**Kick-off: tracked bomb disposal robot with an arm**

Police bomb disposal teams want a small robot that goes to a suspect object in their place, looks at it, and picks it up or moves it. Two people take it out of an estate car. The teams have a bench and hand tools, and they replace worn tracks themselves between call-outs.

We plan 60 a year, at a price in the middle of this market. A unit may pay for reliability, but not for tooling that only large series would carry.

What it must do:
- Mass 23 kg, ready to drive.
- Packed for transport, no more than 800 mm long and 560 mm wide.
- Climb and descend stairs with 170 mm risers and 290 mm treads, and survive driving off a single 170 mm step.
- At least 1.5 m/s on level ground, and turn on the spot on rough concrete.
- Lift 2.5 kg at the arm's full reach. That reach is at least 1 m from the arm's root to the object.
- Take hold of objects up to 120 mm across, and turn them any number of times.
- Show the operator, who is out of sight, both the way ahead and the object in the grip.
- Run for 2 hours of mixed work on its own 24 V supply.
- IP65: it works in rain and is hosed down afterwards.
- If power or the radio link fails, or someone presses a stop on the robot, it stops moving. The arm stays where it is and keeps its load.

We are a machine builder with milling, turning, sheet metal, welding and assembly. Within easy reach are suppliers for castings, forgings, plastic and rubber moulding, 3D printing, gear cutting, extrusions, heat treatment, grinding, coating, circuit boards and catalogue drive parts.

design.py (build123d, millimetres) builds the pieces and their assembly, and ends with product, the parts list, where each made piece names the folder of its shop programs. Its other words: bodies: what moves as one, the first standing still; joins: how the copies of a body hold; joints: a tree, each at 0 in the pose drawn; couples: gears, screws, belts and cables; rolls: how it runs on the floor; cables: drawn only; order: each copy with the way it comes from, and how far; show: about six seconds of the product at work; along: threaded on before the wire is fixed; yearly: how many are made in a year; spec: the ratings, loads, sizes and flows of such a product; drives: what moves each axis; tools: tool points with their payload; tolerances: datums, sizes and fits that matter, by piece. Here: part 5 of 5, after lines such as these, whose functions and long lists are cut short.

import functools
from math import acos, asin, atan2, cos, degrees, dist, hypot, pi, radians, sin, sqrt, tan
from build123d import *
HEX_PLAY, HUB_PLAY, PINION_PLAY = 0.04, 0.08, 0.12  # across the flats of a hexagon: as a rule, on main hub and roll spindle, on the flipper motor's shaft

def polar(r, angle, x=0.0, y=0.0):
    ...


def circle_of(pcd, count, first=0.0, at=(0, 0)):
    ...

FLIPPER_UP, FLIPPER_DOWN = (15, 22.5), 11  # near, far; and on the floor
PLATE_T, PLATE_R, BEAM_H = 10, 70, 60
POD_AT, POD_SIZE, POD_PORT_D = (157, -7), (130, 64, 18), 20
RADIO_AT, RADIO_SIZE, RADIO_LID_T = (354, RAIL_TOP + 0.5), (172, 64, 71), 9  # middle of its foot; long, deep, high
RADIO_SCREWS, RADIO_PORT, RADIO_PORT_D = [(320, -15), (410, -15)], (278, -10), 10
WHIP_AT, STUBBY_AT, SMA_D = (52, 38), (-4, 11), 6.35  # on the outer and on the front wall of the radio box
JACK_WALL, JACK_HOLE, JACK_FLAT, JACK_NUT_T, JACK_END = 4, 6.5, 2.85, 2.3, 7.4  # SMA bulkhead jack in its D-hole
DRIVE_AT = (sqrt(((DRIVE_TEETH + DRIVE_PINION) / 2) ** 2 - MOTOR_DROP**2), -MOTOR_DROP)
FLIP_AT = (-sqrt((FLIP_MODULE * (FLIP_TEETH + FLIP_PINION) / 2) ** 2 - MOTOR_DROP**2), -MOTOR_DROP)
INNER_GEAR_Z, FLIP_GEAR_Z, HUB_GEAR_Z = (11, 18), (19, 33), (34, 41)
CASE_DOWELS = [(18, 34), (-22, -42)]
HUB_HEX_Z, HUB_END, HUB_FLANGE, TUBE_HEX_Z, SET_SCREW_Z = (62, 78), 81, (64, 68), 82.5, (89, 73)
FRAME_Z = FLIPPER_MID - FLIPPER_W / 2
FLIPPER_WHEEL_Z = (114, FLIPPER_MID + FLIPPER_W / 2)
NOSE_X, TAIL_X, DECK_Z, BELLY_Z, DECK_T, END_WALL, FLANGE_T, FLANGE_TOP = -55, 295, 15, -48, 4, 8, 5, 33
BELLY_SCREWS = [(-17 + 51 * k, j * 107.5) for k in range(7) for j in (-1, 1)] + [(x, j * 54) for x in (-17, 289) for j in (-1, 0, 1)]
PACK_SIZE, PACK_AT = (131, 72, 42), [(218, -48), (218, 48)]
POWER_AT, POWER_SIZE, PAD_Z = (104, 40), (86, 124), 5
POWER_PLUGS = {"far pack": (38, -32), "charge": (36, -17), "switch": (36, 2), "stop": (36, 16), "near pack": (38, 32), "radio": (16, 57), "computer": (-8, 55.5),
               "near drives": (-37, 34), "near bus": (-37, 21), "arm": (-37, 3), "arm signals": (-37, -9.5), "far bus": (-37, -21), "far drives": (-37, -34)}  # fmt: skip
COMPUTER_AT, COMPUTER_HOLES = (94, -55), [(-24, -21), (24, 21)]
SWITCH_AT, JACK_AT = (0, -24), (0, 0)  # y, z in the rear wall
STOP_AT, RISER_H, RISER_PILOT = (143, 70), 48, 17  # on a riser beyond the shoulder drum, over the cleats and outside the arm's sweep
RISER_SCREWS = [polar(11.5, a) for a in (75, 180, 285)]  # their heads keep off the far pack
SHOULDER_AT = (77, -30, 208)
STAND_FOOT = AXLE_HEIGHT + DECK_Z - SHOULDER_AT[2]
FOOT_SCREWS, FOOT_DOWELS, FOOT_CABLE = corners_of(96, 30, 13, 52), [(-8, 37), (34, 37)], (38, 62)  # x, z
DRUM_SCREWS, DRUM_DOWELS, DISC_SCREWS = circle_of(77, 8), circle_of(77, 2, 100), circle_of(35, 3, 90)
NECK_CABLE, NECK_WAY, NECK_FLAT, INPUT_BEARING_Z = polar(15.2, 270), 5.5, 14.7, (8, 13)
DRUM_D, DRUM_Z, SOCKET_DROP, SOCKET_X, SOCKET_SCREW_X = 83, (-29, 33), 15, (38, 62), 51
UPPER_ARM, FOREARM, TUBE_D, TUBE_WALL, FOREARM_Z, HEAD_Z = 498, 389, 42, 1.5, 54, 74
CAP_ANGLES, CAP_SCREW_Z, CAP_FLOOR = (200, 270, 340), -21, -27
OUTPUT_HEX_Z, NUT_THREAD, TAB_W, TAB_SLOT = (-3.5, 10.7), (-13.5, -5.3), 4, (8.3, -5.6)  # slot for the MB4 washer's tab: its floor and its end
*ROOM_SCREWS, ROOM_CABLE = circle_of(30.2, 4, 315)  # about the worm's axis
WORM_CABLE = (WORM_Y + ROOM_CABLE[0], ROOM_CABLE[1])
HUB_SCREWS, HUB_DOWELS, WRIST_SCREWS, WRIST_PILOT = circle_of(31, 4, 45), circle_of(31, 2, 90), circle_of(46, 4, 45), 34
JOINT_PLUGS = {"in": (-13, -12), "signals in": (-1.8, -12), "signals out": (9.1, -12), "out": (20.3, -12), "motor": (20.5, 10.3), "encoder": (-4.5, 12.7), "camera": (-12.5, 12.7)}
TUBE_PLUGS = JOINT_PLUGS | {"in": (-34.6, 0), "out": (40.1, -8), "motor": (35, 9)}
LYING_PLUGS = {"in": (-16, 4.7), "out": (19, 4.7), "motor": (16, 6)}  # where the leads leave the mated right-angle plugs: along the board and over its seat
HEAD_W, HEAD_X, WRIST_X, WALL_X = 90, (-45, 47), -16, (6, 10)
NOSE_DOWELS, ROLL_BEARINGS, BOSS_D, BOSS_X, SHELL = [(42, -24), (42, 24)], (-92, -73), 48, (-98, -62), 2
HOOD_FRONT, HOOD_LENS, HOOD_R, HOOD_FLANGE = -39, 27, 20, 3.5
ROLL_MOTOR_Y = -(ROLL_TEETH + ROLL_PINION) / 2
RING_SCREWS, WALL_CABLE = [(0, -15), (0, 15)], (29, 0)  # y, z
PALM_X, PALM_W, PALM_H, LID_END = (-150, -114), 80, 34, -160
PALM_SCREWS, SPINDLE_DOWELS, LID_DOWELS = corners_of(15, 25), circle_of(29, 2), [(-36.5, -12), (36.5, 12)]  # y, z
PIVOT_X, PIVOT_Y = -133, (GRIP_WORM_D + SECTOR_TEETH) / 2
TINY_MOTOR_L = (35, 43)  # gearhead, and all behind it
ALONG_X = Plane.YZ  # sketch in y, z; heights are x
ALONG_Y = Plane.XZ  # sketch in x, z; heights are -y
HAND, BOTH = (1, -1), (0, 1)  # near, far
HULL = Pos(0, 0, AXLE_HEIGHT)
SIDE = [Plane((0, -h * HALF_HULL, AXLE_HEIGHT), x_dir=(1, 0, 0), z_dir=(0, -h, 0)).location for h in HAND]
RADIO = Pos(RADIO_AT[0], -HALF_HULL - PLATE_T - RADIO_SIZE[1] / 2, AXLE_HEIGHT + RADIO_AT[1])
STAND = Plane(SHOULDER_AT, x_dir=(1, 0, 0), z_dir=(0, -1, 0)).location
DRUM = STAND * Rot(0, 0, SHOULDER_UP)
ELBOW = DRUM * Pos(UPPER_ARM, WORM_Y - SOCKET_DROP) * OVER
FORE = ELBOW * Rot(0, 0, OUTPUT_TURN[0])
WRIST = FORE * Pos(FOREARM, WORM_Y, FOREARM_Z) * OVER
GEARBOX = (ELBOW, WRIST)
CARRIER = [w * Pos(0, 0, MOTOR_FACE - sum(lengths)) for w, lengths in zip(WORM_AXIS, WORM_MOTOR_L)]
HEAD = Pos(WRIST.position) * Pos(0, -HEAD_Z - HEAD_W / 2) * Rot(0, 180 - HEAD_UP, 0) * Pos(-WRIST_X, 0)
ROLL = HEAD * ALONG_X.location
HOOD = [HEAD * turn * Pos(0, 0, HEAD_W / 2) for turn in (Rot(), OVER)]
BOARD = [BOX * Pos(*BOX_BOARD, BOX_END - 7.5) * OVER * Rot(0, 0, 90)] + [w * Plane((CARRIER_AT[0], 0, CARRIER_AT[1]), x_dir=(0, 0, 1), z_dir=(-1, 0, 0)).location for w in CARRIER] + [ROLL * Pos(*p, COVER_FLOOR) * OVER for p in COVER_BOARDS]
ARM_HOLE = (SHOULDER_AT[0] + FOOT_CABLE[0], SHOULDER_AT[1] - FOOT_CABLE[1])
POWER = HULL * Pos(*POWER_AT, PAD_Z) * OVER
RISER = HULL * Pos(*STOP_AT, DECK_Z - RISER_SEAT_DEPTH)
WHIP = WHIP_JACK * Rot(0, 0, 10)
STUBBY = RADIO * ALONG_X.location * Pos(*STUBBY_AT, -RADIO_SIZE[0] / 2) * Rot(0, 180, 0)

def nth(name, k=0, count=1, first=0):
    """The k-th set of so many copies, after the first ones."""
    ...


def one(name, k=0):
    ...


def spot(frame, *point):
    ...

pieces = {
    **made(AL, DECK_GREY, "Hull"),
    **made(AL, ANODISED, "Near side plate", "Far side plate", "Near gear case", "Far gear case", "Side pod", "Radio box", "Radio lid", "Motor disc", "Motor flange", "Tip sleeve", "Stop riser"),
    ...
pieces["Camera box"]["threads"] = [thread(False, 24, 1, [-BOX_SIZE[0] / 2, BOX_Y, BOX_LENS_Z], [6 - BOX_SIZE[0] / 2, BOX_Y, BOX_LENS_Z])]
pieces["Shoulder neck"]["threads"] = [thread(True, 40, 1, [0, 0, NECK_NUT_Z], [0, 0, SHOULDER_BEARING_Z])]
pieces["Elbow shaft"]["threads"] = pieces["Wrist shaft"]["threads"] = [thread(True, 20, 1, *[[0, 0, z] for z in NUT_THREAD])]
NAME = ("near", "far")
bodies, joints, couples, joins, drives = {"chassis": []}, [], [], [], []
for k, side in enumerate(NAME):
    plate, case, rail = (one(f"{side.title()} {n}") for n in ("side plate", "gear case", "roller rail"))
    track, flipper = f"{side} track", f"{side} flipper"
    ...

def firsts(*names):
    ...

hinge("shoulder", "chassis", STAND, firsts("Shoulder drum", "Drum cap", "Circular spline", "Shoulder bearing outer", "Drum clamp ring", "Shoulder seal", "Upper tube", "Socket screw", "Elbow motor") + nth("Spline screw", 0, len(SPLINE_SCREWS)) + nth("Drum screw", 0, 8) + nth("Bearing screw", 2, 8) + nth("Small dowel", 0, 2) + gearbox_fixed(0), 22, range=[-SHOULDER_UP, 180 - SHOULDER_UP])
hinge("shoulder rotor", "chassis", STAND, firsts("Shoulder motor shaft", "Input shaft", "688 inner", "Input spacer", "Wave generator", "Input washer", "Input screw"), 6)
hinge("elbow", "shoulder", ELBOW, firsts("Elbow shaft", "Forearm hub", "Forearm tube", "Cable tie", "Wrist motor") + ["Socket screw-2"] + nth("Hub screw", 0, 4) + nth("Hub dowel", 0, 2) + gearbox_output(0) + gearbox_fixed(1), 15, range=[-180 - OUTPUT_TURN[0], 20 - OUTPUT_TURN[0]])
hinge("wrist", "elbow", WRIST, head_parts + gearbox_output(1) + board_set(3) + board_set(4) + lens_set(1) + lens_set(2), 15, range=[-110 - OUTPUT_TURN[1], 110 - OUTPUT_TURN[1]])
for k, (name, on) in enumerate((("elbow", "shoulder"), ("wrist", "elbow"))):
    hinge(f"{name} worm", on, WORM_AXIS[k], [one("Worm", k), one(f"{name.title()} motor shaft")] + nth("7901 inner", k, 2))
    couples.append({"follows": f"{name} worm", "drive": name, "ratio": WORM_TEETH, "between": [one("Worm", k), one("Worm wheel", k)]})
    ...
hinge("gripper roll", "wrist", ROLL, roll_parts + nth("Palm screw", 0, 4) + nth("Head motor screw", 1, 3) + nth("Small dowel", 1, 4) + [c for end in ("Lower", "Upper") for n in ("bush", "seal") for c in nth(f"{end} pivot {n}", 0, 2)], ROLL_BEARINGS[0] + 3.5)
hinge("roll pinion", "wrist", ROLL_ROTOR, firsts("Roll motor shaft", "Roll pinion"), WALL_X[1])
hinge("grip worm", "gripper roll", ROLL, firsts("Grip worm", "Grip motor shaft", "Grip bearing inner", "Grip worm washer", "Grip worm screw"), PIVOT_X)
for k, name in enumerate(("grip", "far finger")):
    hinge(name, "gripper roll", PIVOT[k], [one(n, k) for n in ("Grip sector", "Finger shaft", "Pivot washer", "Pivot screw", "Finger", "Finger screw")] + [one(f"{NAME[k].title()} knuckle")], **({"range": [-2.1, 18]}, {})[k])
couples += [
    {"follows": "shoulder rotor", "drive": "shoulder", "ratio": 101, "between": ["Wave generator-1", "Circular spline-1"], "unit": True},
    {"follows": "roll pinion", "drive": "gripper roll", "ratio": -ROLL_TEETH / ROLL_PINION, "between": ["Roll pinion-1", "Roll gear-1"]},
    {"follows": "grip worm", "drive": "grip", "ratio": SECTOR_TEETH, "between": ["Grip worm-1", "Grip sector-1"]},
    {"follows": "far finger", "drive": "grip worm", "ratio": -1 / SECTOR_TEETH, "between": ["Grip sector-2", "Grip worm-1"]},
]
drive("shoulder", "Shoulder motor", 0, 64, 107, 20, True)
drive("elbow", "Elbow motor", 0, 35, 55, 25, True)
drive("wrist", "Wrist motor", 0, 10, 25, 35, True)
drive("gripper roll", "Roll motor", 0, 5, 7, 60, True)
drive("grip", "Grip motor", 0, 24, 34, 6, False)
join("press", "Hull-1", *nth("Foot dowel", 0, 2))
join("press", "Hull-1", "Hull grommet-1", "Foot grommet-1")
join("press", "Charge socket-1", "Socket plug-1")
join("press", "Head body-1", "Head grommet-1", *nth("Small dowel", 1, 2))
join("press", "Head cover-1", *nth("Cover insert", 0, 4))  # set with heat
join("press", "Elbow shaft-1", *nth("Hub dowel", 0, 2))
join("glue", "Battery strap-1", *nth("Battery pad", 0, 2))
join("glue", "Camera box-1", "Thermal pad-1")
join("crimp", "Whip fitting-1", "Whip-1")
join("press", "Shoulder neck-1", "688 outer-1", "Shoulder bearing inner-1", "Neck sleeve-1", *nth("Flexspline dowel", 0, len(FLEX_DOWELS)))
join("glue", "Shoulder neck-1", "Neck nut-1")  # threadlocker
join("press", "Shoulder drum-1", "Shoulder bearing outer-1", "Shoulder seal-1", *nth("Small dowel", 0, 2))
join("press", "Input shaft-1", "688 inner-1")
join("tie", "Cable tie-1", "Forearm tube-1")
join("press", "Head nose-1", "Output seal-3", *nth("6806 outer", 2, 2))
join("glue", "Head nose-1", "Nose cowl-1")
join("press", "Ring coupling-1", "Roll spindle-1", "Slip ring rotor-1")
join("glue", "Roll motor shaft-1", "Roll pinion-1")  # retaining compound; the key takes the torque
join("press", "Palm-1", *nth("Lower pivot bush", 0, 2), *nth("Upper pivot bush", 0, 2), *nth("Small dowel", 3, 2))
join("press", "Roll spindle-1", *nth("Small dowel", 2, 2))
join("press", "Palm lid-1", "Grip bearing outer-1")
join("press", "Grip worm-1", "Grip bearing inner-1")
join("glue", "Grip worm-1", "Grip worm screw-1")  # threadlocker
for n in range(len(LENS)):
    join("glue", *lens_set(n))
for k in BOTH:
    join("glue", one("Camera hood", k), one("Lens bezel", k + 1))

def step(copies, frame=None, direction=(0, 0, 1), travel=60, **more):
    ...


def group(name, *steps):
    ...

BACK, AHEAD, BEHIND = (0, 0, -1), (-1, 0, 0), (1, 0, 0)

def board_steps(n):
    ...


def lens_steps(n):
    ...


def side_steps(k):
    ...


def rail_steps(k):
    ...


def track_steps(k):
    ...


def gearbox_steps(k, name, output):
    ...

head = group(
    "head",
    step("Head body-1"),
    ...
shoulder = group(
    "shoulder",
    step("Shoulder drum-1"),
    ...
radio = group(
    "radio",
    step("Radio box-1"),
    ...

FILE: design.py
order = [
    step("Hull-1"),
    step("Hull grommet-1", SIDE[0]),
    step("Foot grommet-1", HULL),
    *[step([one("Pod grommet", k), one("End seal", k)], SIDE[k]) for k in BOTH],
    *[s for k in BOTH for s in (side_steps(k), step(f"@{NAME[k]} side", SIDE[k], travel=120), step(nth("Sealing washer", k, 2), SIDE[k]), step(nth("Hull screw", k, 2), SIDE[k]), step(nth("Flange screw", k, 6), SIDE[k], BACK, 30))],
    step(firsts("Main switch", "Charge socket"), HULL, BEHIND, 40),
    step("Socket plug-1", HULL, BEHIND, 20),
    group("stop", step("Stop riser-1"), step("Stop button-1", HULL)),
    step("@stop", HULL),
    step(nth("Riser screw", 0, len(RISER_SCREWS)), POWER),
    step(firsts("Power board", "Computer"), POWER),
    step(nth("Board screw", 0, 4, 2 * len(BOARD)) + nth("Unit screw", 4, 2), POWER),
    step(nth("Battery pack", 0, 2), POWER, travel=70),
    group("strap", step("Battery strap-1"), step(nth("Battery pad", 0, 2), HULL)),
    step("@strap", POWER),
    step(nth("Strap screw", 0, 3), POWER),
    *rail_steps(0),
    *rail_steps(1),
    radio,
    step("@radio", SIDE[0], travel=80),
    step(nth("Radio screw", 0, 2), SIDE[0], BACK),
    step("Cross rod-1", SIDE[0], travel=280),
    *track_steps(0),
    *track_steps(1),
    group("whip", step("Whip fitting-1"), step("Whip-1", WHIP, BEHIND)),
    step("@whip", WHIP),
    step(nth("Foot dowel", 0, 2), HULL),
    step("Arm stand-1", HULL, travel=30),
    step(nth("Foot screw", 0, 4), HULL, travel=30),
    shoulder,
    step("@shoulder", STAND, BACK, 80),
    step(nth("Neck screw", 0, 8), STAND),
    step("Box gasket-1", STAND),
    group("camera box", step("Camera box-1"), step("Thermal pad-1", BOARD[0]), *board_steps(0), *lens_steps(0)),
    step("@camera box", STAND),
    step(nth("Box screw", 0, 4), STAND),
    step("Upper tube-1", DRUM, BEHIND),
    step("Socket screw-1", DRUM, (0, 1, 0), 20),
    step("Clamp collar-1", DRUM, BEHIND),
    group("elbow", *gearbox_steps(0, "Elbow", group("elbow shaft", step("Elbow shaft-1"), step(nth("Hub dowel", 0, 2) + ["Shaft grommet-1"], FORE)))),
    step("@elbow", DRUM, BEHIND, 250),
    step("Index screw-1", ELBOW, (0, 1, 0), 20),
    step("Collar screw-1", ELBOW, BACK, 30),
    step("Forearm hub-1", FORE),
    step(nth("Hub screw", 0, 4), FORE),
    step("Forearm tube-1", FORE, BEHIND),
    step("Socket screw-2", FORE, (0, -1, 0), 20),
    step("Cable tie-1", in_place="tied"),
    step("Clamp collar-2", FORE, BEHIND),
    group("wrist", *gearbox_steps(1, "Wrist", head)),
    step("@wrist", FORE, BEHIND, 250),
    step("Index screw-2", WRIST, (0, 1, 0), 20),
    step("Collar screw-2", WRIST, BACK, 30),
    step("Belly gasket-1", POWER),
    step("Belly cover-1", POWER),
    step(nth("Belly screw", 0, len(BELLY_SCREWS)), POWER),
]

# ---------------------------------------------------------------- cables
def via(body, frame, *points):
    return [(body, Vector(spot(frame, *p))) for p in points]


def cable(d, *stretches, finish="black rubber"):
    """A cable through corners, each bent round a radius of a little over three diameters."""
    path = [p for stretch in stretches for p in stretch]
    legs = [(b[1] - a[1]).normalized() for a, b in zip(path, path[1:])]
    points = [(*path[0], legs[0])]
    for (body, corner), before, after in zip(path[1:], legs, legs[1:]):
        reach = 3.1 * d * tan(radians(before.get_angle(after)) / 2)
        points += [(body, corner - before * reach, before), (body, corner + after * reach, after)] if reach > 0.5 else [(body, corner, after)]
    points.append((*path[-1], legs[-1]))
    return {"d": d, "finish": finish, "through": [[body, [round(v, 2) for v in p], [round(v, 3) for v in along]] for body, p, along in points]}


def in_hull(*points):
    return via("chassis", HULL, *points)


def power_plug(name, level):
    """Down from a plug of the power board to a level in the bay."""
    x, y = POWER_PLUGS[name]
    return in_hull(*[(POWER_AT[0] + x, POWER_AT[1] - y, z) for z in (PAD_Z - 11, level)])


def joint_plug(body, n, name, *away):
    """From the top of a plug of a joint board through places that are given from the plug's foot."""
    x, y = JOINT_PLUGS[name]
    return via(body, BOARD[n], (x, y, 15.5 if name in ("in", "out", "motor") else 7), *[(x + u, y + v, z) for u, v, z in away])


def tube_plug(body, k, name, run):
    """From a right-angle plug of a tube board, straight through its mate and so far on."""
    (x, y), (reach, height) = TUBE_PLUGS[name], LYING_PLUGS[name]
    return via(body, BOARD[k + 1], (x, y, height), (x + reach + run, y, height))


def servo_cables(k):
    """Supply and bus of a side's two drives, the track motor's phases, its encoder and brake, and the flipper motor's hybrid cable."""
    j, (x, z), side = -HAND[k], POD_AT, NAME[k]
    (dx, dz), (fx, fz) = DRIVE_AT, FLIP_AT

    def from_pod(drive, u, v, y, level):
        return in_hull((x + 8 * drive, j * 133, z + v), (x + u, j * 123, z + v), (x + u, j * y, z + v), (x + u - 22, j * y, level))

    return [
        cable(5.5, from_pod(-1, -4.5, -2, 89, -32), in_hull((101, j * 89, -32)), power_plug(f"{side} drives", -32)[::-1], finish="red plastic"),
        cable(3, from_pod(-1, -5.5, 3.5, 94, -26), in_hull((100, j * 94, -26)), power_plug(f"{side} bus", -26)[::-1]),
        cable(5.5, from_pod(1, 2, -5, 89, -39), in_hull((108, j * 89, -39), (90, j * 24, -39), (dx + 17, j * 24, dz - 10))),
        cable(4, from_pod(1, 6, 0, 94, -45), in_hull((118, j * 94, -45), (100, j * 16, -45), (dx + 17, j * 16, dz - 10))),
        cable(5, from_pod(-1, 1.5, 3.5, 95, -34), in_hull((84, j * 98, -41), (66, j * 40, -44), (fx + 34, j * 30, -42), (fx + 18, j * 30, fz - 9))),
    ]


def into_gearbox(body, k):
    """Along the tube to the board behind the motor."""
    return tube_plug(body, k, "in", -8)[::-1]


def through_gearbox(body, k):
    """From that board past the motor, through the housing's sleeve, round a loop between shield and cap, and through the shield's eye into the hollow shaft."""
    floor = CAP_FLOOR + 2.4
    loop = [(4, *WORM_CABLE), (23, 17, -11), (23, -23, -21), (-1.8, -23, floor), (-1.8, 1.8, floor), (-1.8, 1.8, -6), (0, 0, 14)]
    return tube_plug(body, k, "out", 6) + via(body, CARRIER[k], (*ROOM_CABLE, -8)) + via(body, GEARBOX[k], *loop)


def tube_board_leads(body, k):
    return [
        cable(3, tube_plug(body, k, "motor", 6), via(body, CARRIER[k], (1, 4, -8), (1, 4, 0)), finish="red plastic"),
        cable(2, joint_plug(body, k + 1, "signals in", (0, 0, 15), (-26, 9, 14), (-40, 12, 8.5))),
        cable(2, joint_plug(body, k + 1, "signals out", (0, 0, 15), (20, 4, 14), (33, 4, 8.5))),
        cable(2, joint_plug(body, k + 1, "encoder", (0, 0, 14), (24, -11.7, 14)), via(body, CARRIER[k], (-4, 0, 0))),
    ]


def hood_camera_lead(k):
    y, _ = JOINT_PLUGS["camera"]
    over_plug = via("wrist", HEAD, (23, 0, HAND[k] * 26), (50, y, HAND[k] * 26))
    return cable(2, via("wrist", HOOD[k], (HOOD_FRONT + 30, 0, HOOD_LENS), (0, 0, HOOD_LENS), (6, 0, 7), (23, 0, 7)), over_plug, joint_plug("wrist", 3 + k, "camera", (0, 0, 20))[::-1])


PACK_FRONT, BUS_D = PACK_AT[0][0] - PACK_SIZE[0] / 2, 4
service_loop = [(*polar(38, 307.5), 5.1), (*polar(34, 355), 8)], [(*polar(31, 40 * n + 30), 8) for n in range(7)]
# Rails; the packs give 25.2 V, and 29.4 V when charged
#   PACK   24 A rated, 48 A peak: each pack -> its XT30 plug and 25 A blade fuse; the charge socket feeds it through a diode
#   LOGIC  2 A: PACK -> 3 A fuse -> main switch -> radio, relay coils, 5 V 2 A for the computer, and by a 0.5 A fuse the arm's
#          controllers, encoders and cameras. A stop leaves it on
#   SOFT   47 A peak: PACK -> four P-FETs, which charge the drives' capacitors in 2 ms, after the relays have closed
#   NEAR, FAR  29 A and 18 A peak: SOFT -> a 30 A relay each -> 20 A fuse, XT30 and 2 x 1.5 mm2 -> the two servo drives of that side
#   ARM    7 A rated, 11.3 A peak: NEAR -> 10 A fuse, XT30 and 2 x 0.75 mm2 PTFE -> the bridges of the three joint boards and two tube boards
#   BRAKES 1 A: LOGIC -> the stop button's second contact -> the watchdog's FET -> a core in each bus -> the plus of all eight brake coils
# Stop: one contact of the stop button opens the FETs, the other the relays and BRAKES; so does the watchdog when the computer's beat ends, as on
#   a lost link. The brakes fall in without firmware. A diode across each relay and the FETs' own diodes lead what the motors return into the
#   packs, which hold the rails under 32 V at the drives' braking limit of 7.5 A. The computer reads SOFT, NEAR and FAR, and finds a welded
#   contact or a shorted FET or diode at each start
# Loads
#   track motors (7.5 A, 16 A peak) and flipper motors (1.3 A, 2 A peak), each with brake and encoder: its servo drive in the side pod
#   shoulder motor (limit 4.2 A) with brake and encoder, and shoulder camera: joint board 1 in the camera box
#   elbow motor (limit 3.9 A) and wrist motor (limit 2 A) with brakes and encoders: tube boards 1 and 2
#   a thermistor beside the bridges of shoulder and elbow: at 90 degrees the board sets the brake, then switches the bridge off
#   roll motor (limit 0.6 A) with brake and encoder, and upper camera: joint board 2
#   grip motor (limit 0.6 A, which sets the grip's force) and its encoder through the slip ring's six ways, and lower camera: joint board 3
# The arm's bus (ARM, ground, LOGIC, BRAKES, CAN pair, video pair) runs from board to board in lengths that have an XT30 and a latching plug at
#   each end. The lengths through neck and worm housings are sealed into their sleeves on the bench, before their second plugs go on
#   The first length, up to joint board 1, also has a video pair for the shoulder camera alone
cables = [
    cable(6, in_hull((PACK_FRONT, 50, -22), (146, 58, -22)), power_plug("far pack", 0)[:1], finish="red plastic"),
    cable(6, in_hull((PACK_FRONT, -22, -22), (146, -10, -22)), power_plug("near pack", 0)[:1], finish="red plastic"),
    cable(3, in_hull((TAIL_X - 24, *SWITCH_AT), (255, *SWITCH_AT), (235, 9, -24), (149, 9, -27)), power_plug("switch", -27)[::-1]),
    cable(3, in_hull((TAIL_X - 13, *JACK_AT), (262, *JACK_AT), (235, 9, -6), (190, 9, -18), (149, 5, -33)), power_plug("charge", -33)[::-1]),
    cable(3, via("chassis", RISER, (0, 0, RISER_H - 24), (0, 0, 20), (5.8, 0, 6)), in_hull((STOP_AT[0] + 5.8, STOP_AT[1], -42)), power_plug("stop", -42)[::-1]),
    cable(5, power_plug("computer", -33), in_hull((*COMPUTER_AT, -33), (*COMPUTER_AT, PAD_Z - 18))),
    *servo_cables(0),
    *servo_cables(1),
    cable(4, power_plug("radio", -38.5), in_hull((150, -70, -38.5), (245, -88, -38.5), (RADIO_PORT[0], -91, -34), (RADIO_PORT[0], -91, RADIO_PORT[1]), (RADIO_PORT[0], -156, RADIO_PORT[1]), (RADIO_AT[0] - 51, -156, RADIO_PORT[1]))),
    cable(2.5, via("chassis", RADIO, (31, -8, WHIP_AT[1]), (WHIP_AT[0], -8, WHIP_AT[1])), via("chassis", WHIP, (0, 0, -JACK_WALL - 10))),

    cable(2.5, via("chassis", RADIO, (-51, *STUBBY_AT)), via("chassis", STUBBY, (0, 0, -JACK_WALL - 10))),
    cable(4.5, power_plug("arm", -27), in_hull((*ARM_HOLE, -27)), via("chassis", STAND, (FOOT_CABLE[0], -17, FOOT_CABLE[1]), (FOOT_CABLE[0], -17, 86)), joint_plug("chassis", 0, "in", (0, 0, 26))[::-1]),
    cable(3, joint_plug("chassis", 0, "motor"), via("chassis", STAND, (8, -9, 112)), finish="red plastic"),
    cable(2, joint_plug("chassis", 0, "encoder", (0, 0, 13)), via("chassis", STAND, (11, 4.5, 116))),
    cable(2, joint_plug("chassis", 0, "camera", (0, 0, 23)), via("chassis", STAND, (0, 21, 110), (-14, 18, 110), (-15.5, 2, 110), (-22, 2, 110))),
    cable(BUS_D, joint_plug("chassis", 0, "out", (0, 0, 29)), via("chassis", STAND, (0, -17.5, 92), (*NECK_CABLE, 56), (*NECK_CABLE, 5.1), *service_loop[0]), via("shoulder", DRUM, *service_loop[1], (22, -13, 6), (50, -10, 6)), into_gearbox("shoulder", 0)),
    *tube_board_leads("shoulder", 0),
    cable(BUS_D, through_gearbox("shoulder", 0), via("elbow", FORE, (0, 0, FOREARM_Z), (50, 0, FOREARM_Z)), into_gearbox("elbow", 1)),
    *tube_board_leads("elbow", 1),
    cable(BUS_D, through_gearbox("elbow", 1), via("wrist", HEAD, (WRIST_X, *WALL_CABLE), (40, *WALL_CABLE), (55, 12, 20)), joint_plug("wrist", 3, "in", (0, 0, 27))[::-1]),
    cable(BUS_D, joint_plug("wrist", 3, "out", (0, 0, 29)), joint_plug("wrist", 4, "in", (0, 0, 29))[::-1]),
    cable(2.5, joint_plug("wrist", 3, "motor", (0, 0, 24)), via("wrist", HEAD, (66, ROLL_MOTOR_Y + 9, 4)), finish="red plastic"),
    cable(2, joint_plug("wrist", 3, "encoder", (0, 0, 16)), via("wrist", HEAD, (78, ROLL_MOTOR_Y + 10, 0))),
    cable(2, joint_plug("wrist", 4, "motor", (0, 0, 30)), via("wrist", HEAD, (46, 1.5, 0), (WALL_X[1] + 26, 1.5, 0)), finish="red plastic"),
    cable(2, joint_plug("wrist", 4, "encoder", (0, 0, 30)), via("wrist", HEAD, (46, -1.5, 0), (WALL_X[1] + 26, -1.5, 0))),
    cable(2.5, via("gripper roll", ROLL, (0, 0, -4), (0, 0, PALM_X[1] + sum(TINY_MOTOR_L))), finish="red plastic"),
    hood_camera_lead(0),
    hood_camera_lead(1),
]

# ---------------------------------------------------------------- sizes held closer than ISO 2768-mK
DOWEL_POSITION, FLAT_PLACE = 0.02, 0.015


def dowelled(points, height, plane=Plane.XY):
    """Dowel holes that are reamed in one set-up and gauged."""
    return [{"at": list(plane.from_local_coords((*q, height))), "position": DOWEL_POSITION} for q in points]


def close_flats(across, z):
    """A hexagon whose play would show at a flipper's or a finger's tip."""
    return [{"at": [*q, z], "place": FLAT_PLACE} for q in circle_of(across - HEX_PLAY, 6, 30)]


held = {
    **{f"{side.title()} {name}": dowelled([(x, j * y) for x, y in CASE_DOWELS], PLATE_T + up) for side, j in zip(NAME, (1, -1)) for name, up in (("side plate", -2), ("gear case", 2))},
    "Hull": dowelled([(SHOULDER_AT[0] + x, SHOULDER_AT[1] - z) for x, z in FOOT_DOWELS], DECK_Z - 2),
    "Arm stand": dowelled(FOOT_DOWELS, -STAND_FOOT - 2, ALONG_Y),
    "Shoulder drum": dowelled(DRUM_DOWELS, DRUM_Z[0] + 2),
    "Drum cap": dowelled(DRUM_DOWELS, DRUM_Z[0] - 2),
    "Elbow shaft": dowelled(HUB_DOWELS, 37) + close_flats(24, sum(OUTPUT_HEX_Z) / 2),
    "Forearm hub": dowelled(HUB_DOWELS, 41),
    "Wrist shaft": close_flats(24, sum(OUTPUT_HEX_Z) / 2),
    "Head body": dowelled(NOSE_DOWELS, HEAD_X[0] + 2, ALONG_X),
    "Head nose": dowelled(NOSE_DOWELS, HEAD_X[0] - 2, ALONG_X),
    "Roll spindle": dowelled(SPINDLE_DOWELS, PALM_X[1] + 2),
    "Palm": dowelled(SPINDLE_DOWELS, PALM_X[1] - 2, ALONG_X) + dowelled(LID_DOWELS, PALM_X[0] + 2, ALONG_X),
    "Palm lid": dowelled(LID_DOWELS, PALM_X[0] - 2, ALONG_X),
    "Flipper tube": close_flats(18, (TUBE_HEX_Z + FRAME_Z) / 2),
    "Drive shaft": close_flats(11, sum(INNER_GEAR_Z) / 2) + close_flats(11, FLIPPER_WHEEL_Z[0]),
    "Finger shaft": close_flats(11, -21) + close_flats(8, 0),
}
tolerances = {name: {"features": features} for name, features in held.items()}

product = {
    "name": "Tracked bomb disposal robot",
    "yearly": 60,
    "pieces": pieces,
    "bodies": bodies,
    "joins": joins,
    "joints": joints,
    "couples": couples,
    "drives": drives,
    "tools": [{"on": "Finger-1", "at": spot(HEAD, PIVOT_X - 146, 0, 0), "payload_kg": 2.5}],
    "rolls": {"along": [-1, 0, 0], "wheels": [[f"{side} {joint}", one(wheel, k)] for k, side in enumerate(NAME) for joint, wheel in (("track", "Drive wheel"), ("idler", "Idler wheel"))]},
    "tolerances": tolerances,
    "cables": cables,
    "order": order,
    "show": [
        {"move": {"roll": 300, "grip": 18, **{f"{side} flipper": -up - FLIPPER_DOWN for side, up in zip(NAME, FLIPPER_UP)}}, "seconds": 1.2},
        {"move": {"shoulder": 80, "elbow": -5, "wrist": -25}, "seconds": 2},
        {"move": {"grip": 0}, "seconds": 0.7},
        {"move": {"shoulder": 35, "elbow": 30, "wrist": -5, "gripper roll": 180}, "seconds": 2},
    ],
    "spec": {"grams": 23000, "volts": 24, "run_hours": 2, "ip": 65},
}
